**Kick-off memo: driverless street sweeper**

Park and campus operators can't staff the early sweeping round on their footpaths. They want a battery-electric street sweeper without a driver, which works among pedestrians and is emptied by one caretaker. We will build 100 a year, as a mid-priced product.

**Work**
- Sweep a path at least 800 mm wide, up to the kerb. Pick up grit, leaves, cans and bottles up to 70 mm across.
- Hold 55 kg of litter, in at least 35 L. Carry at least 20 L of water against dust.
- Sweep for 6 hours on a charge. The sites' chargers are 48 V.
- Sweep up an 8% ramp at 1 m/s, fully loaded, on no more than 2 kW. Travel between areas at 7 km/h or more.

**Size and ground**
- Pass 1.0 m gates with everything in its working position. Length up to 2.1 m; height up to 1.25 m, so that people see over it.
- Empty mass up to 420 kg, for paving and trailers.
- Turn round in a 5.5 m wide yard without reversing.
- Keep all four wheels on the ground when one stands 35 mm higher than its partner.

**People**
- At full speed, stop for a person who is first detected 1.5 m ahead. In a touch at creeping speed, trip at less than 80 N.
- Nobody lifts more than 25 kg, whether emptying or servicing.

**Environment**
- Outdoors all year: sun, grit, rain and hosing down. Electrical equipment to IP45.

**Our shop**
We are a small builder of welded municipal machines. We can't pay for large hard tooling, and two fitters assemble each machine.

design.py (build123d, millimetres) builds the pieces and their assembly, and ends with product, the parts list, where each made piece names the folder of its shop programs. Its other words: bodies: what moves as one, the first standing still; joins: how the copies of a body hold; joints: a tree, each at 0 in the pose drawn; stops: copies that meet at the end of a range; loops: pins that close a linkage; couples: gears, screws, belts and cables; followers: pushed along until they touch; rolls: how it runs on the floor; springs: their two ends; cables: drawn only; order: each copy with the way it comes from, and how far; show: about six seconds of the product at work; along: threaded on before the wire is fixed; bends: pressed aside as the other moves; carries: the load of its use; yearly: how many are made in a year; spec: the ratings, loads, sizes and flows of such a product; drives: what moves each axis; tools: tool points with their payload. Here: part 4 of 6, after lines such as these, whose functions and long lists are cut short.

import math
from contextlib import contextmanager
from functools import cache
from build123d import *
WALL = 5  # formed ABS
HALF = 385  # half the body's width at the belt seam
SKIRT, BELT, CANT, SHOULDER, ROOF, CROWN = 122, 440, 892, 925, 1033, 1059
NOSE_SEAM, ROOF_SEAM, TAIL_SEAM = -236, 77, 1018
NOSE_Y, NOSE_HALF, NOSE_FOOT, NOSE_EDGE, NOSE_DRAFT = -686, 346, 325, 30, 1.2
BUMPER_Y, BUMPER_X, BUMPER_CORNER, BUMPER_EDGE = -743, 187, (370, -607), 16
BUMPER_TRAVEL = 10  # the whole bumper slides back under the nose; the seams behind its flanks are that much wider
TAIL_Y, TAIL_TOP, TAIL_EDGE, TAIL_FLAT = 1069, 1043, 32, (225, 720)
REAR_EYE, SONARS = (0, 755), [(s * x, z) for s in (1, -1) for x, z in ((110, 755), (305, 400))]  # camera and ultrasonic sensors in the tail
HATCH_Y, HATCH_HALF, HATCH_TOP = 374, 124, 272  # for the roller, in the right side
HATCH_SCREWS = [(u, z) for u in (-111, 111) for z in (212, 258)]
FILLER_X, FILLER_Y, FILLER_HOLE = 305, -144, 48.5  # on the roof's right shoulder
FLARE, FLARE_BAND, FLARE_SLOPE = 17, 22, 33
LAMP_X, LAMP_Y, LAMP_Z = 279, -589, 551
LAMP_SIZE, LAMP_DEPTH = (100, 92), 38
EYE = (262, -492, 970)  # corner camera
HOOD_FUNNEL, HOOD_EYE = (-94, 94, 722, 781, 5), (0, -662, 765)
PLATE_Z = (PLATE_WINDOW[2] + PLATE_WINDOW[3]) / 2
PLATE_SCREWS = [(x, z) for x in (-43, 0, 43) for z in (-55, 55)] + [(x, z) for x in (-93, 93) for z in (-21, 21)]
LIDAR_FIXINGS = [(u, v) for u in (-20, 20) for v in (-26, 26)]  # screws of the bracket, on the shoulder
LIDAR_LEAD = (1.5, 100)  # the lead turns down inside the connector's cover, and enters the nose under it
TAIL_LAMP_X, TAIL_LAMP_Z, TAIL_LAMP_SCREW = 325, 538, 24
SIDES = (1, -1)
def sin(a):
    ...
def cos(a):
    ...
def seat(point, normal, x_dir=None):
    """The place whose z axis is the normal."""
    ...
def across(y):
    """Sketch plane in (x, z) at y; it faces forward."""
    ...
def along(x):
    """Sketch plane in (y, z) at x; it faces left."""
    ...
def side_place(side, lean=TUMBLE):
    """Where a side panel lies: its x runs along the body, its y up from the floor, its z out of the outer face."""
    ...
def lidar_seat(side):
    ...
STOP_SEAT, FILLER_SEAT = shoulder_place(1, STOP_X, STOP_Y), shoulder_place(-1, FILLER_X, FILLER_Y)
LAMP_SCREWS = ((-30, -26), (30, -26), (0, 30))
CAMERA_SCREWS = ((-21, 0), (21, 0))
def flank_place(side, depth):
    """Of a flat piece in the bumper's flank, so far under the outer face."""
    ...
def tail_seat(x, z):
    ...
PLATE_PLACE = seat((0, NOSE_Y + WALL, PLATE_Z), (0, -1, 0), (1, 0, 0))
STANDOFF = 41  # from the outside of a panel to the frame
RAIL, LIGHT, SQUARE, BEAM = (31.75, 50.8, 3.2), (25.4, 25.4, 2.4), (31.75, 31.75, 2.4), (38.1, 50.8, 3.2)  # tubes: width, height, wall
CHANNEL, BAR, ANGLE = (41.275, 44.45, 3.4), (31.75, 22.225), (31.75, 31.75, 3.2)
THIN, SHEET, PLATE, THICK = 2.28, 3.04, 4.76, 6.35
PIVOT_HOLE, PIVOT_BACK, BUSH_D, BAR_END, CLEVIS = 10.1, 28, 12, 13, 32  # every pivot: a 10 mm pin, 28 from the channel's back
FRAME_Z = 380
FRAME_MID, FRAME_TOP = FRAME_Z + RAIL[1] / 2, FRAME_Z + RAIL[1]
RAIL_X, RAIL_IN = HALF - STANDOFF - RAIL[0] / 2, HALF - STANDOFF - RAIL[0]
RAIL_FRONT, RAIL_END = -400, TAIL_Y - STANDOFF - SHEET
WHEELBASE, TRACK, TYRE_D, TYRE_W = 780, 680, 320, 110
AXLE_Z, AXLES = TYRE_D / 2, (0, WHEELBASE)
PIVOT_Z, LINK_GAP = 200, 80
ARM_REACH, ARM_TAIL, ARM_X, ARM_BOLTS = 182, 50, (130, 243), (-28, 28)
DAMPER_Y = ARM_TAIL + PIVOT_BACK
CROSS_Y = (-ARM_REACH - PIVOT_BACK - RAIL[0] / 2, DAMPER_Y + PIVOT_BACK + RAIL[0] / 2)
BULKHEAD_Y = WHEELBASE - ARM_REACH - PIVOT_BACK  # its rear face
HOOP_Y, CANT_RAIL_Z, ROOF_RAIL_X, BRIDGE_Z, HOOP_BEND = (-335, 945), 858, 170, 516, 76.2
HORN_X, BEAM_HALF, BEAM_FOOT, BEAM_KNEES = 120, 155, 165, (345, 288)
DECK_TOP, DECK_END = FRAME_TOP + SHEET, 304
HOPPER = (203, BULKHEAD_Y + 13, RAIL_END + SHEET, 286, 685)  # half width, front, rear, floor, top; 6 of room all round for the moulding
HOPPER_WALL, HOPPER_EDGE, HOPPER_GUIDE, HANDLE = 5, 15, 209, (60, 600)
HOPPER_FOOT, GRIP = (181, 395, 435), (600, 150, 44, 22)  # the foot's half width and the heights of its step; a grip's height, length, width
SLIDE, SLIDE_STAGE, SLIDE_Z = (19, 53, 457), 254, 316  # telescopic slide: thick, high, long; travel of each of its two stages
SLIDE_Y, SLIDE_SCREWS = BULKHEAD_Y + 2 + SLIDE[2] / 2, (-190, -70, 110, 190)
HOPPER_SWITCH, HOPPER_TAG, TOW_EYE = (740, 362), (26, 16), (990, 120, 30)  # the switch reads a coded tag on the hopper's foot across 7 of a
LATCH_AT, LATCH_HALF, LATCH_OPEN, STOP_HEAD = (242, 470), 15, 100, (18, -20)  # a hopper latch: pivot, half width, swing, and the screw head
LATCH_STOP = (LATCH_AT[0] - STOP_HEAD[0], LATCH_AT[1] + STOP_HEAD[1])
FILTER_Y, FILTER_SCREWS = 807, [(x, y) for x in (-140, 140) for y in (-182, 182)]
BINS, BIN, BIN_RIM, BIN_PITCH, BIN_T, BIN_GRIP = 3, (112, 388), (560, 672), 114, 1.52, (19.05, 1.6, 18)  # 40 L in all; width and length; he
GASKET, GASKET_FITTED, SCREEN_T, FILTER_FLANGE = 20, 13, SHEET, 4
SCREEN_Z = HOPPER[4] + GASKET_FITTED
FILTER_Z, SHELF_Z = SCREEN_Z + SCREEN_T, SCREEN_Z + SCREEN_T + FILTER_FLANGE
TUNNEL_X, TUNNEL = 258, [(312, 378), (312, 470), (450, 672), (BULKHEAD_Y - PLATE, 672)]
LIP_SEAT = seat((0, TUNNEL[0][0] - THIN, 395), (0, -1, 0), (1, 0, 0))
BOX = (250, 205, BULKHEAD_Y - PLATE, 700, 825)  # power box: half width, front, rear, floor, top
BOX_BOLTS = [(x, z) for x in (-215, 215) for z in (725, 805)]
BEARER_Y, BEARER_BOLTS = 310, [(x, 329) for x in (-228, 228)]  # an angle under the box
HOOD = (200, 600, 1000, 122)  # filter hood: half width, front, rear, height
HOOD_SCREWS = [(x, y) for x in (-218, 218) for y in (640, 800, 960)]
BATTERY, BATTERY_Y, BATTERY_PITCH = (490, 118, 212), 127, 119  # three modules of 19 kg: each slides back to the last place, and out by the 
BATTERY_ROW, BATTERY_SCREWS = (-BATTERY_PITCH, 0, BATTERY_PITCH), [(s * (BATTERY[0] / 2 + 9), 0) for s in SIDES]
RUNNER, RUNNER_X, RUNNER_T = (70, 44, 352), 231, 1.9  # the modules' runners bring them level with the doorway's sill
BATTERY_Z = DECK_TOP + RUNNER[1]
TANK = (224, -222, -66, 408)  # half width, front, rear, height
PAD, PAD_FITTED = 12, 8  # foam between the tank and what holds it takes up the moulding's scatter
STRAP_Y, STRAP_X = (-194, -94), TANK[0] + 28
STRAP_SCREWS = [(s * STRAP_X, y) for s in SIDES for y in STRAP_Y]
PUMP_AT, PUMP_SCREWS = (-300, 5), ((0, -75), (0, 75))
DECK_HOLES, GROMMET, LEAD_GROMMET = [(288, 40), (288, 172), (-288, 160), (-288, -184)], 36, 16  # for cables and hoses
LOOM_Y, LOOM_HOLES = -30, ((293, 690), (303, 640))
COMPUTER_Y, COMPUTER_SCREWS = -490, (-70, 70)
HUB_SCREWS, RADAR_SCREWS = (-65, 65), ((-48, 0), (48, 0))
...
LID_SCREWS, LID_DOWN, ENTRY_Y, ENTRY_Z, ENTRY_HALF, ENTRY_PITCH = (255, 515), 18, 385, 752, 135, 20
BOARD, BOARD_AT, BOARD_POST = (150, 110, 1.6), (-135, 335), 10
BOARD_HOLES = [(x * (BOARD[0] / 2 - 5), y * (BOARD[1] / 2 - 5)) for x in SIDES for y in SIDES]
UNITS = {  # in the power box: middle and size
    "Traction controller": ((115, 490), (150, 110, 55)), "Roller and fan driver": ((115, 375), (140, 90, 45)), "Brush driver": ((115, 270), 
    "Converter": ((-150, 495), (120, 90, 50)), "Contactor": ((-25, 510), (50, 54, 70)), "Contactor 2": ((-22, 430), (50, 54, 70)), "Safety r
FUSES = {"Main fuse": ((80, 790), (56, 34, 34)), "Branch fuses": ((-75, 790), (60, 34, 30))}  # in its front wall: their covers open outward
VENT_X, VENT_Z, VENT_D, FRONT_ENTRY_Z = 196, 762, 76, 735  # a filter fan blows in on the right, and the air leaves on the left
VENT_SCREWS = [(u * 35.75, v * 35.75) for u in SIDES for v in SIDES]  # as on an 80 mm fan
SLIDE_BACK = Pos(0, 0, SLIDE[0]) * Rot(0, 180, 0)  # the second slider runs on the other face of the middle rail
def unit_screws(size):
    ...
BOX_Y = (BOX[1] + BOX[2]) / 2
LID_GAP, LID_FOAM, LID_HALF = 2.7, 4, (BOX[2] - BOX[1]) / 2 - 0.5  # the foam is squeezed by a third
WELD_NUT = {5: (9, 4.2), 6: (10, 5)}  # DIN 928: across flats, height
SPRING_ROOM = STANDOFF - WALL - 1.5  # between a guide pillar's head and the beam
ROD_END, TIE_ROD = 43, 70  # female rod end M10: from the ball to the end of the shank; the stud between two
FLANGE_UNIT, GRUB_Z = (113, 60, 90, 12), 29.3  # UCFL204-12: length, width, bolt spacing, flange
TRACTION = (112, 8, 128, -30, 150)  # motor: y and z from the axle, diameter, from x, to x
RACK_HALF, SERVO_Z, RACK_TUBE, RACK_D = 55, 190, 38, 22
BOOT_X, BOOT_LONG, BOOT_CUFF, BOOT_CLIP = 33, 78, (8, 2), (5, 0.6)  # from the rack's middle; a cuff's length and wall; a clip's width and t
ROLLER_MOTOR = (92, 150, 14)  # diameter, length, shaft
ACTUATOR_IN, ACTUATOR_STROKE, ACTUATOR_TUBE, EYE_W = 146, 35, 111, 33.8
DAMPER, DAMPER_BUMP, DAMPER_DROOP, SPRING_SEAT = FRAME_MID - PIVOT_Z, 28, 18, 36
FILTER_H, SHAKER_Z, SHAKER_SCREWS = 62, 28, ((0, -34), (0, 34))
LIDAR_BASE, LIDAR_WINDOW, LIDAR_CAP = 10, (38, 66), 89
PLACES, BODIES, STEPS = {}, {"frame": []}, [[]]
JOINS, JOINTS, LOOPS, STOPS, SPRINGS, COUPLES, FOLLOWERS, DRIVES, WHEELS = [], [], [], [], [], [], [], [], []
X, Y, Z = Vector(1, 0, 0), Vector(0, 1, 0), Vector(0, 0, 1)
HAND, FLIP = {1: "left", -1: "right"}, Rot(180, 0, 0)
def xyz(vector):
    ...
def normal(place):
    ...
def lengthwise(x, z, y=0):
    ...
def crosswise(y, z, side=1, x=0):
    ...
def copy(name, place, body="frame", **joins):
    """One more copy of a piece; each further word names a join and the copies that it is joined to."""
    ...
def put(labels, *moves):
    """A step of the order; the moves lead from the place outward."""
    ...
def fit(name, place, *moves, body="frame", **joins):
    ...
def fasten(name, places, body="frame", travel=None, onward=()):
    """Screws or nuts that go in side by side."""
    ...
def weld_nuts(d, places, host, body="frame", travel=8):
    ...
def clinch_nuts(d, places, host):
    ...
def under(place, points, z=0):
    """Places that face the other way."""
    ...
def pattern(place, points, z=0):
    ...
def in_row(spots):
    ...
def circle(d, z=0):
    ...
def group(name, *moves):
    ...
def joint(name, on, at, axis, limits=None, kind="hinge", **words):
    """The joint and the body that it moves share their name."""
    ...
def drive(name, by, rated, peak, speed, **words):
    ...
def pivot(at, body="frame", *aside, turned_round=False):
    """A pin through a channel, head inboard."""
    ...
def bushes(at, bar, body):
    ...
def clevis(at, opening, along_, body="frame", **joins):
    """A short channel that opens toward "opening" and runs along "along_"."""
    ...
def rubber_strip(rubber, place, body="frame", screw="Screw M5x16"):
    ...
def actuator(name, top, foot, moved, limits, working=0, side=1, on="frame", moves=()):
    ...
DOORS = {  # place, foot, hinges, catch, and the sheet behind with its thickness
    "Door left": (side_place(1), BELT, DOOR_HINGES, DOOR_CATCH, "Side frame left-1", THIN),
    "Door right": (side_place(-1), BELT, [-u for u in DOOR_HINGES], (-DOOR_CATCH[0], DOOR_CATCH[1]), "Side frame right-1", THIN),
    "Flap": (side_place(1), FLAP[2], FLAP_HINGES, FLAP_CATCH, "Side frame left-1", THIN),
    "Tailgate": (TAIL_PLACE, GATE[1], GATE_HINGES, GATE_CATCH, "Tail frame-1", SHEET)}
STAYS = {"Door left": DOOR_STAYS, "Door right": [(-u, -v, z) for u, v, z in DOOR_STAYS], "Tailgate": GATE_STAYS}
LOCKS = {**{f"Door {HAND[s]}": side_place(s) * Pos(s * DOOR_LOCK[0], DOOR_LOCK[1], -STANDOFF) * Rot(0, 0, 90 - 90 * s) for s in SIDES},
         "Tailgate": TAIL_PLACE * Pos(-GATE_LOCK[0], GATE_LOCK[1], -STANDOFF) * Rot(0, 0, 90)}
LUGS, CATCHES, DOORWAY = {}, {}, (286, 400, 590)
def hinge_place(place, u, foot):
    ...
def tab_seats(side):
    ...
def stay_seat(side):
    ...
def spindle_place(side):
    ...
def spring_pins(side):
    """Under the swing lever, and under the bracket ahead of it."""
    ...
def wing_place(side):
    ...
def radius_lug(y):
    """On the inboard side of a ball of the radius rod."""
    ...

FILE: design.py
def weld_frame():
    rails = [fit("Rail", lengthwise(RAIL_X, FRAME_MID), Z * 60)]
    crosses = [fit(name, crosswise(y, FRAME_MID), Z * 60, weld=rails) for name, y in zip(("Front cross member", "Cross member"), CROSS_Y)]
    rails.append(fit("Rail", lengthwise(-RAIL_X, FRAME_MID) * Rot(0, 0, 180), Z * 60, weld=crosses))
    bulkhead = fit("Bulkhead", across(BULKHEAD_Y).location, Z * 200, weld=rails)
    horns = [fit("Horn", lengthwise(s * HORN_X, FRAME_MID), Z * 60, weld=crosses[:1]) for s in SIDES]
    beam = fit("Bumper beam", Pos(), -Y * 100, weld=horns)
    weld_nuts(5, under(RADAR_PLACE, RADAR_SCREWS, -SHEET), beam)
    for s, horn in zip(SIDES, horns):
        weld_nuts(6, [Pos(s * HORN_X, COMPUTER_Y + y, FRAME_TOP) for y in COMPUTER_SCREWS], horn)
        fit("Bumper gusset", along(s * (HORN_X + RAIL[0] / 2 + SHEET / 2) - SHEET / 2).location, X * s * 40, weld=[beam, horn])
        fit("Bumper wing", wing_place(s), X * s * 40, weld=[beam])
        fit("Bumper stop", seat((s * BUMPER_STOP_X - THICK / 2, BUMPER_Y + STANDOFF, GUIDE_Z), X, Z), -Y * 30, weld=[beam])
    fit("Chin bar", Pos(0, 0, BEAM_FOOT - THICK), -Z * 20, weld=[beam])
    struts = [fit("Spray strut", along(s * STRUT_X - THICK / 2).location, -Z * 40, weld=[beam]) for s in SIDES]
    fit("Spray plate", across(SPRAY_Y + PLATE).location, Y * 30, weld=struts)
    guides = []
    for s in SIDES:
        hangers = [fit("Hanger", Pos(s * x, y, PIVOT_Z), Y * 30, weld=[host]) for x, y, host in ((ARM_X[0], -ARM_REACH, crosses[0]), (HEAD_X, HEAD_Y, crosses[1]))]
        fit("Hanger gusset", along(s * (ARM_X[0] - 2) - PLATE / 2).location, X * s * 40, weld=[hangers[0], crosses[0], horns[s < 0]])
        fit("Swing spindle", spindle_place(s), -Z * 55, weld=crosses[:1])
        fit("Swing stop", Pos(s * (BRUSH_X - STOP_ARM), CROSS_Y[0], FRAME_Z), -Z * 55, weld=crosses[:1])
        fit("Spring bracket", Pos(spring_pins(s)[1]) * Rot(0, 0, 90 - 90 * s), X * s * 30, weld=[horns[s < 0]])
        outrigger = fit("Outrigger", crosswise(WHEELBASE + ARM_TAIL - RAIL[0] / 2, FRAME_MID, s), Z * 60, weld=[rails[s < 0]])
        clevis(Vector(s * ARM_X[0], DAMPER_Y, FRAME_MID), -Y, Z, weld=crosses[1:])
        clevis(Vector(s * ARM_X[1], WHEELBASE + DAMPER_Y, FRAME_MID), Y, Z, weld=[outrigger])
        guides.append(fit("Hopper rail", along(s * (HOPPER_GUIDE + PLATE / 2) - PLATE / 2).location, X * s * -40, weld=[bulkhead, outrigger]))
        fit("Bumper stay", stay_seat(s) * Pos(s * BUMPER_TRAVEL / 2, 0, -STANDOFF - (STAY_SLEEVE[2] + SHEET) / 2), -Z * 30, weld=[rails[s < 0]])
    clevis(Vector(0, HEAD_Y, FRAME_MID), Y, Z, weld=crosses[1:])
    cross = fit("Axle bearer", seat((0, BULKHEAD_Y + RAIL[1] / 2, AXLE_BEARER_Z + RAIL[0] / 2), X, Z), -Z * 60, weld=[bulkhead, *guides])
    fit("Yoke", seat(BALL_AT, Y, X), -Z * 30, weld=[cross])
    fit("Bearer lug", radius_lug(0), -Z * 30, weld=[cross])
    tail = fit("Tail frame", across(RAIL_END + SHEET).location, Y * 30, weld=rails + guides)
    shelf = fit("Filter shelf", Pos(0, 0, SHELF_Z), Z * 150, weld=[bulkhead, tail])
    weld_nuts(5, under(Pos(0, 0, SHELF_Z), HOOD_SCREWS), shelf)
    weld_nuts(5, pattern(Pos(0, FILTER_Y, SHELF_Z), FILTER_SCREWS, SHEET), shelf)
    weld_nuts(6, [seat((x, BULKHEAD_Y, z), Y) for x, z in BOX_BOLTS], bulkhead)
    weld_nuts(6, [seat((s * LATCH_STOP[0], RAIL_END, LATCH_STOP[1]), -Y, X) for s in SIDES], tail)
    roof = fit("Tunnel roof", Pos(), Z * 250, weld=[bulkhead])
    weld_nuts(5, under(LIP_SEAT, in_row(CROSS_SCREWS), -THIN), roof)
    walls = [fit("Tunnel side", along(x).location, Z * 330, weld=[bulkhead, roof]) for x in (TUNNEL_X, -TUNNEL_X - THIN)]
    with group("box bearer", Z * 40):
        bearer = fit("Box bearer", seat((0, BEARER_Y, BOX[3]), -X, Y), weld=walls)
        weld_nuts(6, under(Pos(0, 0, BOX[3]), BEARER_BOLTS, -ANGLE[2]), bearer)
    for s in SIDES:
        start, end = (Vector(s * p.X, p.Y) for p in FUNNEL)
        way = (end - start).normalized()
        fit("Funnel plate", seat(start, way.cross(Z), way) * Pos(0, 0, -THIN * (s < 0)), -Z * 450, weld=[roof])
    deck = fit("Deck", Pos(0, 0, FRAME_TOP), Z * 200, weld=rails + crosses)
    for d, at, points in ((6, (0, 0), STRAP_SCREWS), (5, PUMP_AT, PUMP_SCREWS)):
        weld_nuts(d, under(Pos(*at, FRAME_TOP), points), deck)
    fit("Battery runner", DECK * Pos(0, BATTERY_Y), weld=[deck])
    for s, (x, _) in zip(SIDES, BATTERY_SCREWS):
        with group(f"{HAND[s]} runner", Z * 30):
            runner = fit("Battery runner", DECK * Pos(s * RUNNER_X, BATTERY_Y) * Rot(0, 0, 90 - 90 * s), weld=[deck])
            weld_nuts(6, under(Pos(x, BATTERY_Y, BATTERY_Z), [(0, y) for y in BATTERY_ROW], -RUNNER_T), runner, travel=RUNNER[1])
    for y in (TANK[1] - PAD_FITTED, TANK[2] + PAD_FITTED + PLATE):
        fit("Tank stop", across(y).location * Pos(0, DECK_TOP), Z * 30, weld=[deck])
    hoops = [fit("Hoop", Pos(0, y, 0), Z * 600, weld=rails) for y in HOOP_Y]
    bridge = fit("Bridge", crosswise(HOOP_Y[0], BRIDGE_Z), -Y * 40, weld=hoops[:1])
    weld_nuts(5, pattern(HUB_PLACE, HUB_EARS, -WELD_NUT[5][1]), bridge, travel=45)
    for s in SIDES:
        side = side_place(s)
        fit("Roof rail", lengthwise(s * ROOF_RAIL_X, HOOP_TOP), Z * 40, weld=hoops)
        cant = fit("Cant rail", seat((s * post_x(CANT_RAIL_Z), 0, CANT_RAIL_Z), Y, normal(side)), normal(side) * 40, weld=hoops)
        frame = fit(f"Side frame {HAND[s]}", side * Pos(0, 0, -STANDOFF - THIN), weld=[*hoops, cant, tail])
        for place in tab_seats(s):
            fit("Panel tab", place * Pos(0, 0, -STANDOFF - SHEET) * Rot(0, 0, 90 + 90 * s), -Y * 30, weld=hoops[:1])
        pad = fit("Lidar pad", lidar_seat(s) * Pos(0, 0, -WALL) * Rot(0, 0, 90 - 90 * s), -Y * 30, weld=hoops[:1])
        weld_nuts(6, under(lidar_seat(s), LIDAR_FIXINGS, -WALL - PLATE), pad)
        fit("Loom tab", across(LOOM_Y).location * Rot(0, 90 - 90 * s, 0) * Pos(0, 0, -SHEET / 2), X * s * -30, weld=[frame])
    for name, (place, foot, hinges, _, sheet, _) in DOORS.items():
        LUGS[name] = [fit("Hinge lug", hinge_place(place, u, foot) * Pos(0, 0, -PLATE / 2), normal(place) * 30, weld=[sheet]) for u in hinges]


# ---------------------------------------------------------------- axles
def trailing_arms(k, body, name, beam):
    eyes = [Vector(s * ARM_X[k], AXLES[k] - ARM_REACH, PIVOT_Z) for s in SIDES]
    arms = [fit(name, lengthwise(eye_at.X, PIVOT_Z, eye_at.Y), Z * 30, body=body, weld=[beam]) for eye_at in eyes]
    for eye_at, arm in zip(eyes, arms):
        clevis(eye_at + Y * (ARM_REACH + DAMPER_Y), Y, Z, body, weld=[arm])
    if k == 0:
        for eye_at, arm in zip(eyes, arms):
            bushes(eye_at, arm, body)


def hang_dampers(k):
    for s in SIDES:
        pivot(Vector(s * ARM_X[k], AXLES[k] + DAMPER_Y, FRAME_MID), "frame", *([Y * 40] if k else [-Y * 40, X * s * 15]))


def dampers(k, body):
    for s in SIDES:
        top, foot = (Vector(s * ARM_X[k], AXLES[k] + DAMPER_Y, z) for z in (FRAME_MID, PIVOT_Z))
        case = joint(f"{body} {HAND[s]} damper", "frame", top, X, kind="ball" if k else "hinge")
        ram = joint(f"{body} {HAND[s]} piston", case, top, -Z, (-DAMPER_BUMP, DAMPER_DROOP), "slide")
        spring = copy("Coil spring", seat(top - Z * SPRING_SEAT, -Z, X), case)
        put([copy("Damper", seat(top, -Z, X), case), copy("Damper rod", seat(foot, -Z, X), ram), spring,
             copy("Damper ball", seat(top, X)), copy("Damper ball", seat(foot, X), body)], Z * 40)
        pivot(foot, body, turned_round=k == 1)
        LOOPS.append({"between": [ram, body], "at": xyz(foot), "axis": xyz(X), **({"type": "ball"} if k else {})})
        SPRINGS.append({"copy": spring, "from": [case, xyz(top - Z * SPRING_SEAT)], "to": [ram, xyz(foot + Z * SPRING_SEAT)]})


def axle_swing():
    lever = math.radians(ARM_REACH + DAMPER_Y)
    return [round(0.3 - DAMPER_DROOP / lever, 1), round(DAMPER_BUMP / lever - 0.3, 1)]


def link_rod(tie, ends, bodies, axis, move):
    """Two rod ends on a stud; the balls stay with the bodies that they are bolted to."""
    way = (ends[1] - ends[0]).normalized()
    with group(tie, move):
        fit("Tie rod", seat((ends[0] + ends[1]) / 2 + way * TIE_ROD / 2, way), body=tie)
        for end, inward, body in zip(ends, (way, -way), bodies):
            fit("Thin nut M10", seat(end + inward * ROD_END, inward), inward * -30, body=tie)
            put([copy("Rod end", seat(end, axis, inward), tie), copy("Rod end ball", seat(end, axis, inward), body)], inward * -25)


def kingpin(at, up, body="frame", opening=-Z):
    """Two shims slide into the fork, and the pin goes through them."""
    put([copy("Fork shim", seat(at + up * s * BALL_WIDTH / 2, up * s), body) for s in SIDES], opening * 40)
    fit("Kingpin", seat(at + up * YOKE_SEATS / 2, -up), up * 100, body=body)
    fasten("Lock nut M12", [seat(at - up * YOKE_SEATS / 2, -up)], body)


def wheel_axis(k, side):
    return crosswise(AXLES[k], AXLE_Z, side)


def steered_corner(s, axle, rack):
    centre, out = Vector(s * KINGPIN_X, 0, AXLE_Z), X * s
    knuckle = joint(f"{HAND[s]} knuckle", axle, centre, Z)
    wheel = joint(f"front {HAND[s]} wheel", knuckle, centre, X)
    spindle, plate = (wheel_axis(0, s) * Pos(0, 0, x) for x in (HUB_X, BRAKE_X))
    with group(knuckle, out * 60):
        block_ = fit("Knuckle", Pos(centre) * Rot(0, 0, 90 - 90 * s), body=knuckle)
        stub = fit("Stub axle", wheel_axis(0, s) * Pos(0, 0, STUB_ROOT), body=knuckle, weld=[block_])
        arm = fit("Steering arm", Pos(centre.X, 0, RACK_Z) * Rot(0, 90 - 90 * s, 0) * Pos(0, 0, -STEER_T / 2), Y * 40, body=knuckle, weld=[block_])
        fit("Brake plate", plate, out * 100, body=knuckle, weld=[stub, arm])
        for up in (Z, -Z):
            fit("Kingpin bush", seat(centre + up * KNUCKLE_H / 2, up), body=knuckle, press=[block_])
    kingpin(centre, Z, axle, -Y)
    put([copy("Front brake", plate * Pos(0, 0, SHEET), knuckle), copy("Brake disc", plate * Pos(0, 0, SHEET), wheel)], out * 100)
    fasten("Screw M6x12", [plate * FLIP * p for p in circle(BRAKE_BOLTS)], knuckle, 62)
    with group(f"{HAND[s]} front hub", out * 90):
        hub = fit("Front hub", spindle, body=wheel)
        put([copy("Pin 8x20", spindle * Pos(v * BRAKE_PINS / 2, 0, WHEEL_FACE - HUB_X - 21), wheel, press=[hub]) for v in SIDES], -out * 16)
        for z, way in ((0, -out), (HUB_LONG - BEARING[2], out)):
            if z:
                fit("Bearing spacer", spindle * Pos(0, 0, BEARING[2]), out * 50, body=knuckle)
            put([copy("Bearing outer ring", spindle * Pos(0, 0, z), wheel, press=[hub]), copy("Bearing inner ring", spindle * Pos(0, 0, z), knuckle)], way * 20)
    fit("Axle nut", spindle * Pos(0, 0, HUB_LONG), body=knuckle)
    face = STEER_Z + STEER_T
    ends = (Vector(s * (KINGPIN_X - STEER_ARM * sin(ACKERMANN)), STEER_ARM * cos(ACKERMANN), face + 9), Vector(s * RACK_END, RACK_Y, face + 9))
    tie = joint(f"{HAND[s]} tie rod", knuckle, ends[0], Z)
    for end, body in zip(ends, (knuckle, rack)):
        fit("Washer M10", Pos(end.X, end.Y, face), Z * 10, body=body)
    link_rod(tie, ends, (knuckle, rack), Z, Y * 40)
    for end, body in zip(ends, (knuckle, rack)):
        fit("Bolt M10x40", Pos(end + Z * 7), Z * 42, body=body)
        fasten("Lock nut M10", [seat((end.X, end.Y, STEER_Z), -Z)], body)
    LOOPS.append({"between": [tie, rack], "at": xyz(ends[1]), "axis": xyz(Z)})


def rack_boot(s, axle, rack):
    """Gives a boot and its clips, which come on the steering unit."""
    root, half = crosswise(RACK_Y, RACK_Z, s, s * BOOT_X), BOOT_CUFF[0] / 2
    tip, boot = root * Pos(0, 0, BOOT_LONG), copy("Rack boot", root, rack)
    SPRINGS.append({"copy": boot, "from": [rack, xyz(tip.position)], "to": [axle, xyz(root.position)]})  # a bellows: it only follows the rack
    return boot, copy("Large boot clip", root * Pos(0, 0, half), axle), copy("Small boot clip", tip * Pos(0, 0, -half), rack)


def front_axle():
    axle, turn = joint("front axle", "frame", (0, -ARM_REACH, PIVOT_Z), X, axle_swing()), round(math.degrees(RACK_TRAVEL / PINION_R))
    pinion = joint("steering", axle, (0, PINION_Y, RACK_Z), Z, (-turn, turn))
    rack = joint("rack", axle, (0, RACK_Y, RACK_Z), -X, (-RACK_TRAVEL - 0.1, RACK_TRAVEL + 0.1), "slide")
    with group(axle, -Z * 300):
        beam = fit("Axle beam", crosswise(0, BEAM_Z), body=axle)
        for s in SIDES:
            fit("Yoke", seat((s * KINGPIN_X, 0, AXLE_Z), Y * s, Z), X * s * 30, body=axle, weld=[beam])
        trailing_arms(0, axle, "Front arm", beam)
        unit = put([copy("Rack housing", Pos(), axle), copy("Steering servo", Pos(0, PINION_Y, SERVO_Z), axle),
                    copy("Pinion", Pos(0, PINION_Y, RACK_Z), pinion), copy("Rack", Pos(0, RACK_Y, RACK_Z), rack),
                    *(part for s in SIDES for part in rack_boot(s, axle, rack))], Y * 80)
        fasten("Screw M8x20", [seat((x, BEAM[0] / 2 - BEAM[2], BEAM_Z), -Y) for x in RACK_BOLTS], axle, 60)
        for s in SIDES:
            steered_corner(s, axle, rack)
        dampers(0, axle)
    for s in SIDES:
        pivot(Vector(s * ARM_X[0], -ARM_REACH, PIVOT_Z), "frame", -Z * 20)
    hang_dampers(0)
    COUPLES.append({"follows": rack, "drive": pinion, "ratio": round(math.radians(PINION_R), 4), "between": [unit[3], unit[2]], "unit": True})
    drive(pinion, unit[1:3], 29, 86, 360)  # 0.64 N m x 50 x 0.9


def radius_bolt(y, body):
    fit("Washer M10", radius_lug(y) * Pos(0, 0, -2), Z * (30 if y else -30), body=body)
    fit("Bolt M10x40", radius_lug(y) * Pos(0, 0, STEER_T), X * 42, body=body)
    fasten("Lock nut M10", [radius_lug(y) * Pos(0, 0, -16) * FLIP], body, 16)


def rear_axle():
    axle, centre = joint("rear axle", "frame", BALL_AT, Z, {"tilt": axle_swing(), "lean": [-AXLE_ROLL, AXLE_ROLL]}, "ball"), Pos(0, WHEELBASE, AXLE_Z)
    wheels = {s: joint(f"rear {HAND[s]} wheel", axle, (s * HUB_X, WHEELBASE, AXLE_Z), X) for s in SIDES}
    ends = [BALL_AT + (RADIUS_X, y, 0) for y in (0, RADIUS_ROD)]
    tie = joint("radius rod", "frame", ends[0], Y, kind="ball")
    y, z, _, start, end = TRACTION
    with group(axle, -Z * 200):
        unit = put([copy("Transaxle", centre, axle), copy("Traction motor", centre * crosswise(y, z, x=start), axle), copy("Traction brake", centre * crosswise(y, z, x=end), axle),
                    *(copy("Half shaft", wheel_axis(1, s), wheels[s]) for s in SIDES)], Z * 30)
        with group("drawbar", Z * 60):
            bar = fit("Drawbar", seat((0, DRAWBAR_Y + RAIL[1] / 2, ARM_UNDER - RAIL[0] / 2), X, Z), body=axle)
            fit("Drawbar boss", seat((0, BOSS[0], BALL_AT.Z), Y, X), Z * 30, body=axle, weld=[bar])
            fit("Drawbar lug", radius_lug(RADIUS_ROD), Z * 30, body=axle, weld=[bar])
            trailing_arms(1, axle, "Rear arm", bar)
        with group("axle joint", -Y * 40):
            put([copy("Axle joint", seat(BALL_AT, X, Y), axle), copy("Axle joint ball", seat(BALL_AT, X, Y))], -Y * 30)
            fit("Jam nut", seat((0, BOSS[0], BALL_AT.Z), -Y, X), Y * 50, body=axle)
        link_rod(tie, ends, ("frame", axle), X, Z * 40)
        radius_bolt(RADIUS_ROD, axle)
        fasten("Bolt M10x40", [Pos(s * ARM_X[1], WHEELBASE + v, PIVOT_Z + BAR[1] / 2) for s in SIDES for v in ARM_BOLTS], axle)
        for s, wheel in wheels.items():
            spindle = wheel_axis(1, s) * Pos(0, 0, HUB_X)
            fit("Hub key", spindle * Pos(JOURNAL / 2 - 4, 0, REAR_HUB_LONG / 2), Y * s * 20, body=wheel)
            fit("Rear hub", spindle, X * s * 65, body=wheel)
            fit("Axle nut", spindle * Pos(0, 0, REAR_HUB_LONG), body=wheel)
            drive(wheel, (unit[1], unit[3 + (s < 0)]), 47.5, 88, 800, brake=True, **{"with": wheels[-s]})  # half of 4.8 N m x 22 x 0.9, through the differential
        dampers(1, axle)
    kingpin(BALL_AT, X)
    radius_bolt(0, "frame")
    hang_dampers(1)
    LOOPS.append({"between": [tie, axle], "at": xyz(ends[1]), "axis": xyz(X), "type": "ball"})


def wheels():
    for k, end in enumerate(("front", "rear")):
        for s in SIDES:
            body, middle = f"{end} {HAND[s]} wheel", wheel_axis(k, s) * Pos(0, 0, TRACK / 2)
            rim, tyre = put([copy("Rim", middle, body), copy("Tyre", middle, body)], X * s * 130)
            fasten("Bolt M10x16", [middle * p for p in circle(WHEEL_BOLTS, WHEEL_FACE - TRACK / 2 + RIM_DISC)], body)
            cover = fit("Wheel cover", middle * Pos(0, 0, RIM_HALF), body=body, snap=[rim])
            fit("Wheel trim", middle * Pos(0, 0, RIM_HALF + COVER_DEPTH - 1), body=body, glue=[cover])
            WHEELS.append([body, tyre])


# ---------------------------------------------------------------- sweeping gear
HEAD = Pos(0, HEAD_Y, PIVOT_Z) * Rot(HEAD_LIFT, 0, 0) * Pos(0, -HEAD_Y, -PIVOT_Z)  # raised
BRUSH_STROKE, ROLLER_STROKE = 20, 27  # from the inner end switch to the working position, which the potentiometer finds; the rest of the stroke takes up wear


def roller_head():
    head = joint("roller head", "frame", (0, HEAD_Y, PIVOT_Z), X)
    back, up = HEAD.y_axis.direction, normal(HEAD)
    belt = HEAD * seat((0, *MOTOR_AT), X, (0, -cos(BELT_ANGLE), -sin(BELT_ANGLE)))
    axis, radial = belt * Pos(belt_centres(), 0), belt.x_axis.direction
    rotor, roller = joint("roller motor", head, belt.position, X), joint("roller", head, axis.position, X)
    eye_at = (HEAD * Pos(0, TORQUE_Y, PIVOT_Z + SQUARE[1] / 2 + PIVOT_BACK)).position
    rubber_strip("Tunnel lip", LIP_SEAT)
    with group(head, -Z * 400):
        tube = fit("Torque tube", HEAD * crosswise(TORQUE_Y, PIVOT_Z), body=head)
        cheeks = [fit(name, HEAD * along(x).location, X * x / 8, body=head, weld=[tube]) for name, x in (("Cheek", CHEEK_IN), ("Idler cheek", -CHEEK_OUT))]
        for name, rubbers in (("Baffle", ["Front skirt"]), ("Apron", ["Rear skirt", "Wiper"])):
            wall = fit(name, HEAD, back * 60, body=head, weld=cheeks)
            for rubber in rubbers:
                weld_nuts(5, under(HEAD * SKIRT_SEATS[rubber], in_row(CROSS_SCREWS), -THIN), wall, head)
        clevis(eye_at, up, back, head, weld=[tube])
        stubs = [fit("Head stub", HEAD * lengthwise(s * HEAD_X, PIVOT_Z, HEAD_Y), back * -30, body=head, weld=[tube]) for s in SIDES]
        for s, stub in zip(SIDES, stubs):
            bushes(Vector(s * HEAD_X, HEAD_Y, PIVOT_Z), stub, head)
        for rubber, place in SKIRT_SEATS.items():
            rubber_strip(rubber, HEAD * place, head)
        faces, bolts = {1: CHEEK_OUT, -1: -CHEEK_OUT - SHEET}, [(v * FLANGE_UNIT[2] / 2, 0) for v in SIDES]
        flanges, skirts = ({s: HEAD * crosswise(*at, s, x) for s, x in faces.items()} for at in (ROLLER_AT, (SIDE_SKIRT_Y, SKIRT_Z)))
        rubber_strip("Side skirt", skirts[1], head, "Screw M5x12")
        fasten("Button screw M10x30", under(flanges[1], bolts, -PLATE), head)
        middle = axis * Pos(0, 0, -SHEET / 2)
        fit("Roller", middle, -X * 520, body=roller)
        with group("idler plate", -X * 60):
            idler = fit("Idler plate", HEAD * along(faces[-1]).location, body=head)
            weld_nuts(5, under(skirts[-1], in_row(SIDE_SCREWS), -SHEET), idler, head)
            rubber_strip("Side skirt", skirts[-1], head)
            fasten("Button screw M10x30", under(flanges[-1], bolts, -SHEET), head)
        fasten("Screw M6x10", [HEAD * crosswise(*p, -1, faces[-1]) for p in IDLER_SCREWS], head)
        with group("roller shaft", X * 560):
            shaft = fit("Roller shaft", axis, body=roller)
            fit("Pin 5x30", axis * seat((-15, 0, DRIVE_PINS[0]), X), body=roller, press=[shaft])
        for s, flange in flanges.items():
            end, face = middle * Rot(90 - 90 * s, 0, 0), CHEEK_OUT + SHEET / 2
            fit("Roller spacer", end * Pos(0, 0, ROLLER_HALF), X * s * 90, body=roller)
            put([copy("Flange housing", flange, head), copy("Flange insert", end * Pos(0, 0, face), roller)], X * s * 80)
            fasten("Lock nut M10", pattern(flange, bolts, FLANGE_UNIT[3]), head)
            fit("Set screw M6x5", end * seat((SHAFT_D / 2 + 5, 0, face + GRUB_Z), X), radial * 10, body=roller)
        motor = put([copy("Roller motor", HEAD * crosswise(*MOTOR_AT, -1, CHEEK_IN), head), copy("Motor shaft", belt, rotor)], -X * 80)
        fasten("Screw M6x16", [HEAD * crosswise(*p, x=CHEEK_OUT) for p in motor_bolts()], head)
        pulleys = [fit(name, place * Pos(0, 0, PULLEY_X), X * 40, body=body) for name, place, body in (("Small pulley", belt, rotor), ("Large pulley", axis, roller))]
        fit("Set screw M6x8", belt * seat((ROLLER_MOTOR[2] / 2 + 7, 0, PULLEY_X + 5), X), radial * 20, body=rotor)
        fit("Pin 5x40", axis * seat((-20, 0, DRIVE_PINS[1]), X), radial * 45, body=roller, press=[shaft])
        STEPS[-1].append({"put": [copy("Belt", belt * Pos(0, 0, BELT_X), head)], "in_place": "wound"})  # an endless belt, slipped on while the motor is slid back
        guard = belt * Pos(0, 0, CHEEK_OUT)
        fasten("Guard post", pattern(guard, GUARD_SCREWS), head, 80)
        fit("Belt guard", guard, X * 70, body=head)
        fasten("Wave washer M6", pattern(guard, GUARD_SCREWS, GUARD_POST + GUARD_WALL + 0.1), head)
        fasten("Screw M6x12", pattern(guard, GUARD_SCREWS, GUARD_POST + GUARD_WALL + 0.7), head)
        actuator("roller lift", top := Vector(0, HEAD_Y, FRAME_MID), eye_at, head, (0, ACTUATOR_STROKE), ROLLER_STROKE)
    for at in (*(Vector(s * HEAD_X, HEAD_Y, PIVOT_Z) for s in SIDES), top):
        pivot(at)
    COUPLES.append({"follows": roller, "drive": rotor, "between": pulleys[::-1], "belt": "Belt-1"})
    drive(rotor, motor, 2.5, 6, 18000)


def brush_place(side):
    return Pos(side * BRUSH_X, BRUSH_Y, BRUSH_Z) * Rot(BRUSH_TILT, 0, 0)

def brush_swing(s):
    """Gives the body that the links hang on, and the actuator's upper pin."""
    spindle, pins = spindle_place(s), spring_pins(s)
    swing, axis = joint(f"{HAND[s]} brush swing", "frame", spindle.position, Z * -s, (0, SWING)), Pos(s * BRUSH_X, CROSS_Y[0])
    top = Vector(s * BRUSH_X, LINK_Y - CHANNEL[1], BRUSH_TOP_Z)
    with group(swing, -Z * 330):
        tube = fit("Swing tube", axis * Pos(0, 0, SWING_TOP - SWING_TUBE[2] / 2), body=swing)
        hanger = fit("Brush hanger", Pos(s * BRUSH_X, LINK_Y, PIVOT_Z) * Rot(0, 0, 180), -Y * 30, body=swing, weld=[tube])
        for name, z in (("Swing collar", COLLAR_Z), ("Swing lever", LEVER_Z)):
            lever = fit(name, axis * Pos(0, 0, z + THICK / 2) * Rot(0, 90 - 90 * s, 0) * Pos(0, 0, -THICK / 2), Z * 280, body=swing, weld=[tube, hanger])
        clevis(top, -Y, Z, swing, weld=[hanger])
        for z, way in ((SWING_TOP, Z), (SWING_TOP - SWING_TUBE[2], -Z)):
            fit("Swing bush", axis * seat((0, 0, z), way), body=swing, press=[tube])
    fit("Shim ring", spindle * Pos(0, 0, SPINDLE_GROOVE - SPINDLE_SHIM))
    fit("Circlip", spindle * Pos(0, 0, SPINDLE_GROOVE))
    spring = fit("Swing spring", seat(pins[0] - Z * ANCHOR[1] / 2, -Y, X), -Z * 30)
    for pin, body in zip(pins, (swing, "frame")):
        fit("Shoulder screw", seat(pin, -Z), body=body)
    SPRINGS.append({"copy": spring, "from": [swing, xyz(pins[0] - Z * ANCHOR[1] / 2)], "to": ["frame", xyz(pins[1] - Z * ANCHOR[1] / 2)]})
    STOPS.extend({"joint": swing, "at": at, "between": [lever, f"Swing stop-{1 + (s < 0)}"]} for at in (0, SWING))
    return swing, top


def side_brush(s):
    swing, top = brush_swing(s)
    hand, disc, way = HAND[s], brush_place(s), Vector(0, -cos(LINK_ANGLE), -sin(LINK_ANGLE))
    roots = [Vector(s * BRUSH_X, LINK_Y, PIVOT_Z + z) for z in (0, LINK_GAP)]
    links = [joint(f"{hand} {level} link", swing, root, X) for level, root in zip(("lower", "upper"), roots)]
    carrier = joint(f"{hand} carrier", links[0], roots[0] + way * LINK, X)
    spin = joint(f"{hand} brush", carrier, disc.position, normal(disc))
    eye_at = roots[1] + way * LINK_EYE + way.cross(X) * (BAR[1] / 2 + PIVOT_BACK)
    for root, body in zip(roots, links):
        with group(body, way * 40, X * s * 50, -Z * 250):
            link = fit("Brush link", seat(root, way, X), body=body)
            if body == links[1]:
                clevis(eye_at, way.cross(X), way, body, weld=[link])
            for end in (root, root + way * LINK):
                bushes(end, link, body)
        pivot(root, swing)
    with group(carrier, -Z * 250):
        post = fit("Brush carrier", Pos(roots[0] + way * LINK), body=carrier)
        fit("Motor plate", disc * Pos(0, 0, MOTOR_PLATE_Z), -Y * 30, body=carrier, weld=[post])
        motor = put([copy("Brush motor", disc * Pos(0, 0, MOTOR_PLATE_Z + THICK), carrier), copy("Brush shaft", disc, spin)], normal(disc) * 50)
        fasten("Screw M6x16", [disc * Pos(0, 0, MOTOR_PLATE_Z) * FLIP * p for p in circle(MOTOR_BOLTS)], carrier)
    for root in roots:
        pivot(root + way * LINK, carrier)
    LOOPS.append({"between": [links[1], carrier], "at": xyz(roots[1] + way * LINK), "axis": xyz(X)})
    actuator(f"{hand} brush lift", top, eye_at, links[1], (-BRUSH_STROKE, ACTUATOR_STROKE - BRUSH_STROKE), side=-s, on=swing, moves=[-Y * 60, Z * 220, -Y * 300])
    pivot(top, swing, -Y * 40)
    fit("Brush key", disc * Pos(6.5, 0, BRUSH_HUB / 2), X * 20, body=spin)
    with group(spin, normal(disc) * -30):
        fit("Side brush", disc, body=spin)
        fit("Brush hub", disc, body=spin)
        fasten("Bolt M8x20", [disc * p for p in circle(BRUSH_BOLTS, 8)], spin)
    fit("Large washer M8", disc * FLIP, body=spin)
    fasten("Bolt M8x20", [disc * FLIP * Pos(0, 0, 2)], spin)
    drive(spin, motor, 6, 15, 720)  # 0.29 N m x 25 x 0.83


SHELF = Pos(0, 0, SHELF_Z + SHEET)
FAN_PLACE = SHELF * Pos(0, FAN_Y, HOOD[3])


def dust_extraction():
    fit("Mouth gasket", across(BULKHEAD_Y + GASKET).location, Y * 30, glue=["Bulkhead-1"])
    top, screen = Pos(0, FILTER_Y, FILTER_Z + FILTER_H), Pos(0, FILTER_Y, SCREEN_Z)
    weight = joint("shaker", "frame", (top * Pos(0, 0, SHAKER_Z)).position, X)
    fan = joint("fan", "frame", FAN_PLACE.position, Z)
    with group("filter", -Z * 150, Y * 480):  # with the hopper out it drops off four thumb screws, and leaves by the tailgate
        fit("Filter", Pos(0, FILTER_Y, FILTER_Z))
        drive(weight, put([copy("Shaker", top), copy("Shaker weight", top * Pos(0, 0, SHAKER_Z), weight)], Z * 50), 0.2, 0.5, 18000)
        fasten("Screw M5x12", pattern(top, SHAKER_SCREWS, 5))
    with group("stone screen", -Z * 40, Y * 480):
        sheet = fit("Stone screen", screen)
        fit("Throat gasket", Pos(0, 0, SCREEN_Z - GASKET), -Z * 30, glue=[sheet])
    fasten("Thumb screw", under(screen, FILTER_SCREWS), travel=60, onward=[Y * 480])
    with group("filter hood", Z * 125, Y * 450):
        hood = fit("Filter hood", SHELF * Pos(0, (HOOD[1] + HOOD[2]) / 2, HOOD[3]) * Rot(0, 180, 0))
        clinch_nuts(5, under(FAN_PLACE, FAN_SCREWS, -SHEET), hood)
    fasten("Screw M5x12", pattern(SHELF, HOOD_SCREWS, SHEET), travel=140)
    fit("Small grommet", SHELF * Pos(*SHAKER_LEAD, HOOD[3] - SHEET))
    drive(fan, put([copy("Blower", FAN_PLACE), copy("Impeller", FAN_PLACE, fan)], Z * 20, -Y * 100, Z * 200), 1, 2, 18000)
    fasten("Screw M5x8", pattern(FAN_PLACE, FAN_SCREWS, 3), travel=80)


# ---------------------------------------------------------------- electrics and water
DECK, BOX_FLOOR, BOX_FRONT = Pos(0, 0, DECK_TOP), Pos(0, 0, BOX[3] + SHEET), across(BOX[1]).location
HUB_PLACE, HUB_EARS = Pos(0, HOOP_Y[0], BRIDGE_Z + LIGHT[1] / 2 + WELD_NUT[5][1]), [(x, 0) for x in HUB_SCREWS]
RADAR_PLACE = seat((0, NOSE_Y + STANDOFF + SHEET, PLATE_Z), Y, X)


def entry_place(side):
    """On the left or right wall of the power box, or on its front (0)."""
    return crosswise(ENTRY_Y, ENTRY_Z, side, side * BOX[0]) if side else BOX_FRONT * Pos(0, FRONT_ENTRY_Z)


def through_panel(name, place, wall, nut_name="Panel nut", onward=()):
    fit(name, place, normal(place) * 60)
    fit(nut_name, place * Pos(0, 0, -wall) * FLIP, normal(place) * -52, *onward)


def safety_edge(place, wall):
    fit("Safety edge", place)
    fasten("Screw M4x12", under(place, in_row(EDGE_SCREWS), -wall))


def bumper_sensors():
    from_below = [Y * 120, -Z * 250]
    through_panel("Sounder", seat((0, SOUNDER_Y, BEAM_FOOT), -Z), SHEET, "Socket nut", from_below)
    through_panel("Thermometer", seat((*THERMOMETER_AT, BEAM_FOOT), -Z), SHEET, "Thin nut M10", from_below)
    for s in SIDES:  # two nuts set each plunger against the bumper
        place = wing_place(s) * SWITCH_SEAT
        plunger = joint(f"{HAND[s]} bumper switch", "frame", place.position, -normal(place), (0, BUMPER_TRAVEL), "slide")
        unit = put([copy("Bumper switch", place), copy("Switch plunger", place, plunger)], normal(place) * 60)
        fit("Panel nut", place, normal(place) * 40)
        fit("Panel nut", place * Pos(0, 0, -SHEET) * FLIP, normal(place) * -40)
        FOLLOWERS.append({"joint": plunger, "between": [unit[1], "Bumper-1"], "toward": -1})


def electrics():
    put([copy("Large grommet", Pos(x, y, FRAME_TOP)) for x, y in DECK_HOLES], Z * 20)
    for s in SIDES:
        fit("Large grommet", seat((s * (TAIL_LAMP_X - 25), RAIL_END, TAIL_LAMP_Z), Y))
        for name, (x, z) in zip(("Large grommet", "Small grommet"), LOOM_HOLES):
            fit(name, across(LOOM_Y + SHEET / 2).location * Pos(s * x, z))
    with group("power box", Z * 12, -Y * 1000):
        box = fit("Power box", Pos(0, BOX_Y, BOX[3]))
        for s in SIDES:
            clinch_nuts(4, [crosswise(y, BOX[4] - LID_DOWN, -s, s * (BOX[0] - SHEET)) for y in LID_SCREWS], box)
        for name, s in (("Box fan", -1), ("Box outlet", 1)):
            place = BOX_FRONT * Pos(s * VENT_X, VENT_Z)
            fit(name, place, -Y * 40)
            fasten("Screw M4x12", under(place, VENT_SCREWS, -SHEET), travel=45, onward=[Z * 130])
        for s in (*SIDES, 0):
            fit("Cable entry", entry_place(s))
            ends = [(v * ENTRY_HALF, 0) for v in SIDES]
            fasten("Screw M4x20", pattern(entry_place(s), ends, 8))
            fasten("Lock nut M4", under(entry_place(s), ends, -SHEET), travel=13)
        for name, (at, size) in (UNITS | FUSES).items():
            place = BOX_FRONT * Pos(*at, -SHEET) * FLIP if name in FUSES else BOX_FLOOR * Pos(*at)
            fit(name.removesuffix(" 2"), place, normal(place) * 130)
            fasten("Screw M4x12", pattern(place, unit_screws(size), 3))
            fasten("Lock nut M4", under(place, unit_screws(size), -SHEET))
        put([copy("Board post", place) for place in pattern(BOX_FLOOR * Pos(*BOARD_AT), BOARD_HOLES)], Z * 130)
        fit("Controller board", BOX_FLOOR * Pos(*BOARD_AT, BOARD_POST), Z * 120)
        fasten("Screw M3x6", pattern(BOX_FLOOR * Pos(*BOARD_AT), BOARD_HOLES, BOARD_POST + BOARD[2]))
    fasten("Screw M6x12", pattern(BOX_FLOOR, BEARER_BOLTS))
    fasten("Screw M6x16", [seat((x, BOX[2] - SHEET, z), -Y) for x, z in BOX_BOLTS])
    with group("box lid", Z * 40, -Y * 1000):
        lid = fit("Box lid", Pos(0, BOX_Y, BOX[4]))
        fit("Lid gasket", Pos(0, BOX_Y, BOX[4] + LID_GAP - LID_FOAM), -Z * 40, glue=[lid])
    for s in SIDES:
        fasten("Screw M4x8", [crosswise(y, BOX[4] - LID_DOWN, s, s * (BOX[0] + 0.1 + THIN)) for y in LID_SCREWS])
    for k, (y, way) in enumerate(((TANK[1], Y), (TANK[2], -Y)), 1):
        fit("Tank pad", DECK * seat((0, y, 36), way, X) * Pos(0, 0, -PAD_FITTED), glue=[f"Tank stop-{k}"])
    with group("tank", Z * 101, -Y * 400, Z * 700):
        tank = fit("Tank", DECK, rests=["Deck-1"])
        fit("Tank outlet", DECK * seat((-TANK[0], FILLER_Y, OUTLET[1]), -X), weld=[tank])
        for k, y in enumerate(STRAP_Y, 1):
            with group(f"tank strap {k}", Z * 430):
                strap = fit("Tank strap", DECK * Pos(0, y))
                for place in (seat((0, y, TANK[3]), -Z, X), *(seat((s * TANK[0], y, TANK[3] / 2), X * -s, Z) for s in SIDES)):
                    fit("Tank pad", DECK * place * Pos(0, 0, -PAD_FITTED), glue=[strap])
    for name, x in (("Tank elbow", INLET_X), ("Level sensor", LEVEL_X)):
        fit(name, DECK * Pos(x, FILLER_Y, TANK[3]), Z * 20, press=[tank])
    fasten("Screw M6x12", pattern(DECK, STRAP_SCREWS, SHEET))
    fit("Pump", DECK * Pos(*PUMP_AT), Z * 100, Y * DOORWAY[1], -X * 150)
    fasten("Screw M5x12", pattern(DECK * Pos(*PUMP_AT), PUMP_SCREWS, 4))
    put([copy("Nozzle", seat((s * NOZZLE[0], SPRAY_Y, NOZZLE[1]), -Y, X)) for s in SIDES], -Y * 25)
    fasten("Thin nut M10", [seat((s * NOZZLE[0], SPRAY_Y + PLATE, NOZZLE[1]), Y, X) for s in SIDES])
    fit("Radar", RADAR_PLACE)
    fasten("Screw M5x12", pattern(RADAR_PLACE, RADAR_SCREWS, 3))
    fit("Computer", Pos(0, COMPUTER_Y, FRAME_TOP + WELD_NUT[6][1]), Z * 150)
    fasten("Screw M6x12", [Pos(s * HORN_X, COMPUTER_Y + y, FRAME_TOP + WELD_NUT[6][1] + 3) for s in SIDES for y in COMPUTER_SCREWS])
    fit("Sensor hub", HUB_PLACE, Z * 60)
    fasten("Screw M5x8", pattern(HUB_PLACE, HUB_EARS, 3), travel=60)
    fit("Antenna", Pos(0, HOOP_Y[0], HOOP_TOP + LIGHT[1] / 2))
    fasten("Screw M6x16", [seat((0, HOOP_Y[0], HOOP_TOP + LIGHT[1] / 2 - LIGHT[2]), -Z)], travel=42)
    through_panel("Hopper switch", crosswise(*HOPPER_SWITCH, x=-HOPPER_GUIDE), PLATE)


def batteries():
    """They go into the finished body, as they do in service."""
    for y in BATTERY_ROW:
        place, back = Pos(0, BATTERY_Y + y, BATTERY_Z), BATTERY_ROW[-1] - y
        fit("Battery", place, *([Y * back] if back else []), -X * 680)
        for s, screw in zip(SIDES, pattern(place, BATTERY_SCREWS, 4)):
            fit("Screw M6x12", screw, Z * 55, X * s * 45, Y * (DOORWAY[1] - screw.position.Y), X * s * 100)


# ---------------------------------------------------------------- body
def to_doorway(at):
    return X * (math.copysign(DOORWAY[0], at.X) - at.X), Z * (DOORWAY[2] - at.Z), Y * (DOORWAY[1] - at.Y)


@contextmanager
def panel(name, place, move, seats, grip, ways=None, travel=17.5, soft=()):
    """A panel with nuts bonded in behind the seats, screwed from inside through "grip" of the frame.
    The screws come through the door openings, unless they have ways of their own from below."""
    with group(name.lower(), move):
        skin = fit(name, place, move)
        for k, at in enumerate(seats):
            fit("Rubber mount" if k in soft else "Bonding nut", at * Pos(0, 0, -WALL) * FLIP, glue=[skin])
        yield skin
    for k, at in enumerate(seats):
        head = at * Pos(0, 0, -STANDOFF - grip) * FLIP
        first = normal(head) * travel
        fit("Screw M6x16", head, first, *(ways[k] if ways else to_doorway(head.position + first)))


def camera(at):
    place = seat(Vector(at) + Y * 10, -Y, X)
    put([copy("Camera", place), copy("Camera lens", place)], Y * 30)
    fasten("Tapping screw 2.9x9.5", pattern(place * FLIP, CAMERA_SCREWS, 3))


def nose():
    with panel("Nose", Pos(), -Y * 480, [seat((x, NOSE_Y, z), -Y) for x, z in NOSE_NUTS], SHEET, travel=180) as skin:
        fit("Camera hood", Pos(), Y * 60, glue=[skin])
        camera(HOOD_EYE)
        fit("Plate frame", PLATE_PLACE, Y * 30, glue=[skin])
        fit("Nose plate", PLATE_PLACE)
        fasten("Tapping screw 2.9x13", pattern(PLATE_PLACE, PLATE_SCREWS, WALL))
        for s in SIDES:
            fit(f"Camera pocket {HAND[s]}", Pos(), Y * 120, glue=[skin])
            camera((s * EYE[0], *EYE[1:]))
            fit(f"Lamp pocket {HAND[s]}", Pos(), Y * 130, glue=[skin])
            floor = seat((s * LAMP_X, LAMP_Y + LAMP_DEPTH, LAMP_Z), -Y, X)
            put([copy("Headlight", floor), *(copy(part, floor * Pos(0, 0, LAMP_DEPTH - 6)) for part in ("Lamp ring", "Lamp lens"))], -Y * 130)
            fasten("Screw M4x12", [p * FLIP for p in pattern(floor, LAMP_SCREWS, -WALL)])
    for s in SIDES:
        base = lidar_seat(s)
        fit("Lidar grommet", base * Pos(LIDAR_LEAD[0], s * LIDAR_LEAD[1], -WALL))
        fasten("Lidar sleeve", pattern(base, LIDAR_FIXINGS, -WALL))  # the bracket is clamped to the steel, not to the skin
        fit("Lidar bracket", base)
        fasten("Screw M6x20", pattern(base, LIDAR_FIXINGS, LIDAR_LAND))
        foot = base * LIDAR_FOOT * Rot(0, 0, 90 - 90 * s)
        put([copy(f"Lidar {part}", foot) for part in ("base", "window", "cap", "plug")], normal(foot) * 30)
        fasten("Screw M5x12", pattern(foot, LIDAR_HOLES, LIDAR_BASE - 4))


def bumper():
    body = joint("bumper", "frame", (0, BUMPER_Y + STANDOFF, GUIDE_Z), Y, (0, BUMPER_TRAVEL), "slide")
    guides, stays = [seat((x, BUMPER_Y + WALL, z), Y) for x, z in BUMPER_NUTS], [stay_seat(s) * Pos(0, 0, -WALL) * FLIP for s in SIDES]
    with group(body, -Y * 420):
        skin = fit("Bumper", Pos(), body=body)
        for s, guide, stay in zip(SIDES, guides, stays):
            splice = fit("Bumper splice", flank_place(s, WALL), X * s * -30, body=body, glue=[skin])
            side = fit("Bumper flank", flank_place(s, 0) * Pos(0.3, 0), X * s * 30, body=body, glue=[splice])
            fit("Bonding nut", stay, body=body, glue=[side])
            fit("Guide pillar", guide, body=body, glue=[skin])
            ends = [guide * Pos(0, 0, STANDOFF - WALL - z) for z in (SPRING_ROOM, 0)]
            SPRINGS.append({"copy": fit("Bumper spring", ends[0], Y * 45, body=body), "from": [body, xyz(ends[0].position)], "to": ["frame", xyz(ends[1].position)]})
    for guide, stay in zip(guides, stays):
        sleeve = stay * Pos(0, 0, STANDOFF - WALL)
        fit("Stay sleeve", sleeve, normal(stay) * 17.5, Y * 65, body=body)
        for end, way in ((sleeve * Pos(0, 0, STAY_SLEEVE[2]), [Y * 65]), (guide * Pos(0, 0, GUIDE_LONG), [Y * 90, X * -guide.position.X])):
            washer = fit("Large washer M6", end, normal(end) * 17.5, *way, body=body)
            fit("Screw M6x16", end * Pos(0, 0, 1.6), normal(end) * 17.5, *way, body=body)
    STOPS.extend([{"joint": body, "at": 0, "between": [washer, "Bumper beam-1"]}, {"joint": body, "at": BUMPER_TRAVEL, "between": [skin, "Bumper stop-1"]}])


def body_panels():
    for name, (place, _, _, catch_at, _, sheet) in DOORS.items():
        CATCHES[name] = fit("Catch", place * Pos(*catch_at, -STANDOFF))
        fasten("Screw M6x16", [place * Pos(*catch_at, -STANDOFF - sheet) * FLIP], travel=55)
    for name, at, nut_name in (("Charging socket", SOCKET_AT, "Socket nut"), ("Isolator", ISOLATOR_AT, "Panel nut"), ("Brake release", RELEASE_AT, "Panel nut"), ("Door release", DOOR_KEY_AT, "Panel nut")):
        through_panel(name, side_place(1) * Pos(*at, -STANDOFF), THIN, nut_name)
    for name, place in LOCKS.items():
        bolt, body = place * seat((0, 0, STANDOFF - EYE_IN), X), f"{name.lower()} lock"
        unit = put([copy("Door lock", place), copy("Lock bolt", bolt, body)], normal(place) * 30)
        joint(body, "frame", bolt.position, normal(bolt), (0, LOCK_THROW), "slide", holds_by=unit)
        fasten("Screw M4x8", under(place, in_row(LOCK_SCREWS), -DOORS[name][5]), travel=12, onward=[] if name == "Tailgate" else [-Z * 40, normal(place) * 80])
    for s in SIDES:
        plumb = side_place(s, 0)
        with panel(f"Lower side {HAND[s]}", plumb, X * s * 110, [plumb * Pos(s * y, FRAME_MID) for y in LOWER_NUTS], RAIL[2], [[X * s * -20], [Y * 230], [X * s * -20], []], 46, soft=(0, 3)) as skin:
            for end in ("Front", "Rear"):
                fit(f"{end} liner", Pos(s * (HALF + FLARE - WALL - LINER_WIDTH / 2), 0, 0), X * s * -40, glue=[skin])
            if s < 0:
                hatch = plumb * Pos(-HATCH_Y, 0, -WALL)
                with group("hatch frame", X * 30):
                    frame = fit("Hatch frame", hatch * Pos(0, 0, -THIN), glue=[skin])
                    clinch_nuts(5, under(hatch, HATCH_SCREWS, -THIN), frame)
    fit("Roller hatch", hatch)
    fasten("Button screw M5x12", pattern(hatch, HATCH_SCREWS, WALL))
    nose()
    bumper()
    for s in SIDES:
        with panel(f"Front side {HAND[s]}", side_place(s, 0), X * s * 60, tab_seats(s), SHEET):
            pass
        for name, nuts in SIDE_NUTS.items():
            with panel(f"{name} {HAND[s]}", side_place(s), normal(side_place(s)) * 50, [side_place(s) * Pos(s * y, z) for y, z in nuts], THIN):
                pass
    with panel("Tail", Pos(), Y * 60, [seat((x, TAIL_Y, z), Y) for x, z in TAIL_NUTS], SHEET):
        for s in SIDES:
            fit("Tail lamp", Pos(0, 0, TAIL_LAMP_Z) * Rot(0, 90 - 90 * s, 0), Y * 50)
            fasten("Screw M4x12", [seat((s * TAIL_LAMP_X, TAIL_Y - WALL, TAIL_LAMP_Z + v * TAIL_LAMP_SCREW), -Y) for v in SIDES])
            safety_edge(tail_seat(s * TAIL_EDGES[0], TAIL_EDGES[1]), WALL)
        through_panel("Rear camera", tail_seat(*REAR_EYE), WALL)
        for at in SONARS:
            through_panel("Ultrasonic sensor", tail_seat(*at), WALL)
    fit("Nose gutter", Pos(0, NOSE_SEAM, CROWN - WALL) * Rot(NOSE_DRAFT, 0, 0), Y * 40, glue=["Nose-1"])
    for name, ys in ROOF_NUTS.items():
        with panel(name, Pos(), Z * 160, [Pos(s * ROOF_RAIL_X, y, ROOF) for s in SIDES for y in ys], LIGHT[2], travel=41, soft=(1, 3) if name == "Long roof" else ()) as skin:
            if name == "Front roof":
                fit("Stop plate", STOP_SEAT, glue=[skin])
                fit("Roof gutter", Pos(0, ROOF_SEAM, ROOF - WALL), -Z * 30, glue=[skin])
                through_panel("Filler neck", FILLER_SEAT, WALL, "Filler nut")
                face = STOP_SEAT
                head = joint("stop button", "frame", face.position, -normal(face), (0, 5), "slide", holds_by=["Stop button-1", "Stop button head-1"])
                put([copy("Stop button", face), copy("Stop button head", face, head)], normal(face) * 30)
                fit("Panel nut", STOP_SEAT * Pos(0, 0, -WALL) * FLIP)
                fit("Stop contacts", face, normal(face) * -30)


def hopper_and_doors():
    gate_open = {"tailgate lock": LOCK_THROW, "tailgate": 90}
    unlatched, held = {**gate_open, **{f"{hand} latch": LATCH_OPEN for hand in HAND.values()}}, ["Hopper latch-1", "Hopper-1"]
    stage = joint("hopper slides", "frame", (0, HOPPER[1], SLIDE_Z), Y, (0, SLIDE_STAGE), "slide", holds_by=held, after=unlatched)
    slide = joint("hopper", stage, (0, HOPPER[1], SLIDE_Z), Y, (0, SLIDE_STAGE), "slide", holds_by=held, after={**unlatched, stage: SLIDE_STAGE})
    tracks, screws = {s: seat((s * HOPPER_GUIDE, SLIDE_Y, SLIDE_Z), X * -s, Y) for s in SIDES}, in_row(SLIDE_SCREWS)
    with group("hopper drawer", Y * 520):
        tray_ = fit("Hopper tray", Pos(), body=slide)
        for s, track in tracks.items():
            put([copy("Slider", track), copy("Slide rail", track, stage), copy("Slider", track * SLIDE_BACK, slide)], X * s * 30)
            fasten("Button screw M6x10", pattern(track, screws, SLIDE[0] + SHEET), slide)
        with group(slide, Z * 80):
            fit("Hopper", Pos(), body=slide, rests=[tray_])
            fit("Handle", seat((0, HOPPER[2], HANDLE[1]), Y, X), body=slide)
            put([copy("Screw M6x16", seat((s * HANDLE[0], HOPPER[2] - HOPPER_WALL, HANDLE[1]), -Y), slide) for s in SIDES], -Y * 120, Z * 100)
            tag = crosswise(*HOPPER_SWITCH, -1, -HOPPER_FOOT[0])
            fit("Hopper tag", tag, body=slide)
            fasten("Button screw M6x12", [tag * Pos(0, 0, -HOPPER_WALL) * FLIP], slide, 120, [Z * 340])
        for k in range(BINS):
            middle = Pos((k - (BINS - 1) / 2) * BIN_PITCH, FILTER_Y)
            with group(f"bin {k + 1}", Z * 400):
                wrapper = fit("Bin wrapper", middle, body=slide, rests=["Hopper-1"])
                sides = [fit("Bin side", middle * along(s * (BIN[0] - BIN_T) / 2 - BIN_T / 2).location, X * s * 30, body=slide, weld=[wrapper]) for s in SIDES]
                fit("Bin grip", middle * crosswise(0, sum(BIN_RIM) / 2 - BIN_GRIP[2]), Z * 60, body=slide, weld=sides)
    for track in tracks.values():
        fasten("Screw M6x12", under(track, screws, -PLATE), travel=68, onward=[-Z * 250])
    for s in SIDES:
        face = seat((s * LATCH_AT[0], HOPPER[2], LATCH_AT[1]), Y, X)
        place, body = seat(face.position + Y * THICK / 2, Y * s, -X * s), f"{HAND[s]} latch"
        stop = fit("Screw M6x12", seat((s * LATCH_STOP[0], HOPPER[2], LATCH_STOP[1]), Y))
        latch = fit("Hopper latch", place * Pos(0, 0, -THICK / 2), Y * 12, X * s * -90, Y * 90, body=body)
        washer = fit("Wave washer M8", face * Pos(0, 0, THICK + 0.1))
        fit("Screw M8x20", face * Pos(0, 0, THICK + 0.7))
        fit("Lock nut M8", face * Pos(0, 0, -SHEET) * FLIP)
        joint(body, "frame", place.position, normal(place), (0, LATCH_OPEN), holds_by=[washer, latch], after=gate_open)
        STOPS.extend({"joint": body, "at": at, "between": [latch, stop]} for at in (0, LATCH_OPEN))
    for name, (place, foot, hinges, catch_at, *_) in DOORS.items():
        body, catch, axis = name.lower(), CATCHES[name], normal(hinge_place(place, 0, foot))
        leaves = [fit("Hinge leaf", hinge_place(place, u, foot), normal(place) * 30, body=body) for u in hinges]
        for u in hinges:  # the screw's plain shank is the pin
            at, inward = hinge_place(place, u, foot).position, axis * math.copysign(1, sum(hinges) / 2 - u)
            fasten("Screw M5x40", [seat(at + inward * LEAF_HALF, inward)], body)
            fasten("Lock nut M5", [seat(at - inward * LEAF_HALF, -inward)], body, 11)
        with group(body, normal(place) * 50):  # bonded to its leaves in place, with shims in the seams
            door = fit(name, place, body=body, glue=leaves)
            strike = fit("Strike", place * Pos(*catch_at, -WALL) * FLIP, body=body, glue=[door])
            for u, _, z in STAYS.get(name, ()):
                fit("Bonding eye", place * Pos(u, z, -WALL) * FLIP, body=body, glue=[door])
            if name in LOCKS:
                fit("Lock eye", LOCKS[name] * Pos(0, 0, STANDOFF - WALL) * Rot(0, 0, 90) * FLIP, body=body, glue=[door])
        unlocked = {"after": {f"{body} lock": LOCK_THROW}} if name in LOCKS else {}
        if unlocked:
            STEPS[-1][-1]["aside"] = {BODIES[f"{body} lock"][0]: xyz(LOCKS[name].x_axis.direction * LOCK_THROW)}
        joint(body, "frame", hinge_place(place, sum(hinges) / 2, foot).position, axis, (0, 90), holds_by=[catch, strike], **unlocked)
        # At 90 the check wires come taut and take the load of the large doors; the lugs only touch
        STOPS.extend([{"joint": body, "at": 0, "between": [strike, catch]}, {"joint": body, "at": 90, "between": [door, LUGS[name][0]]}])
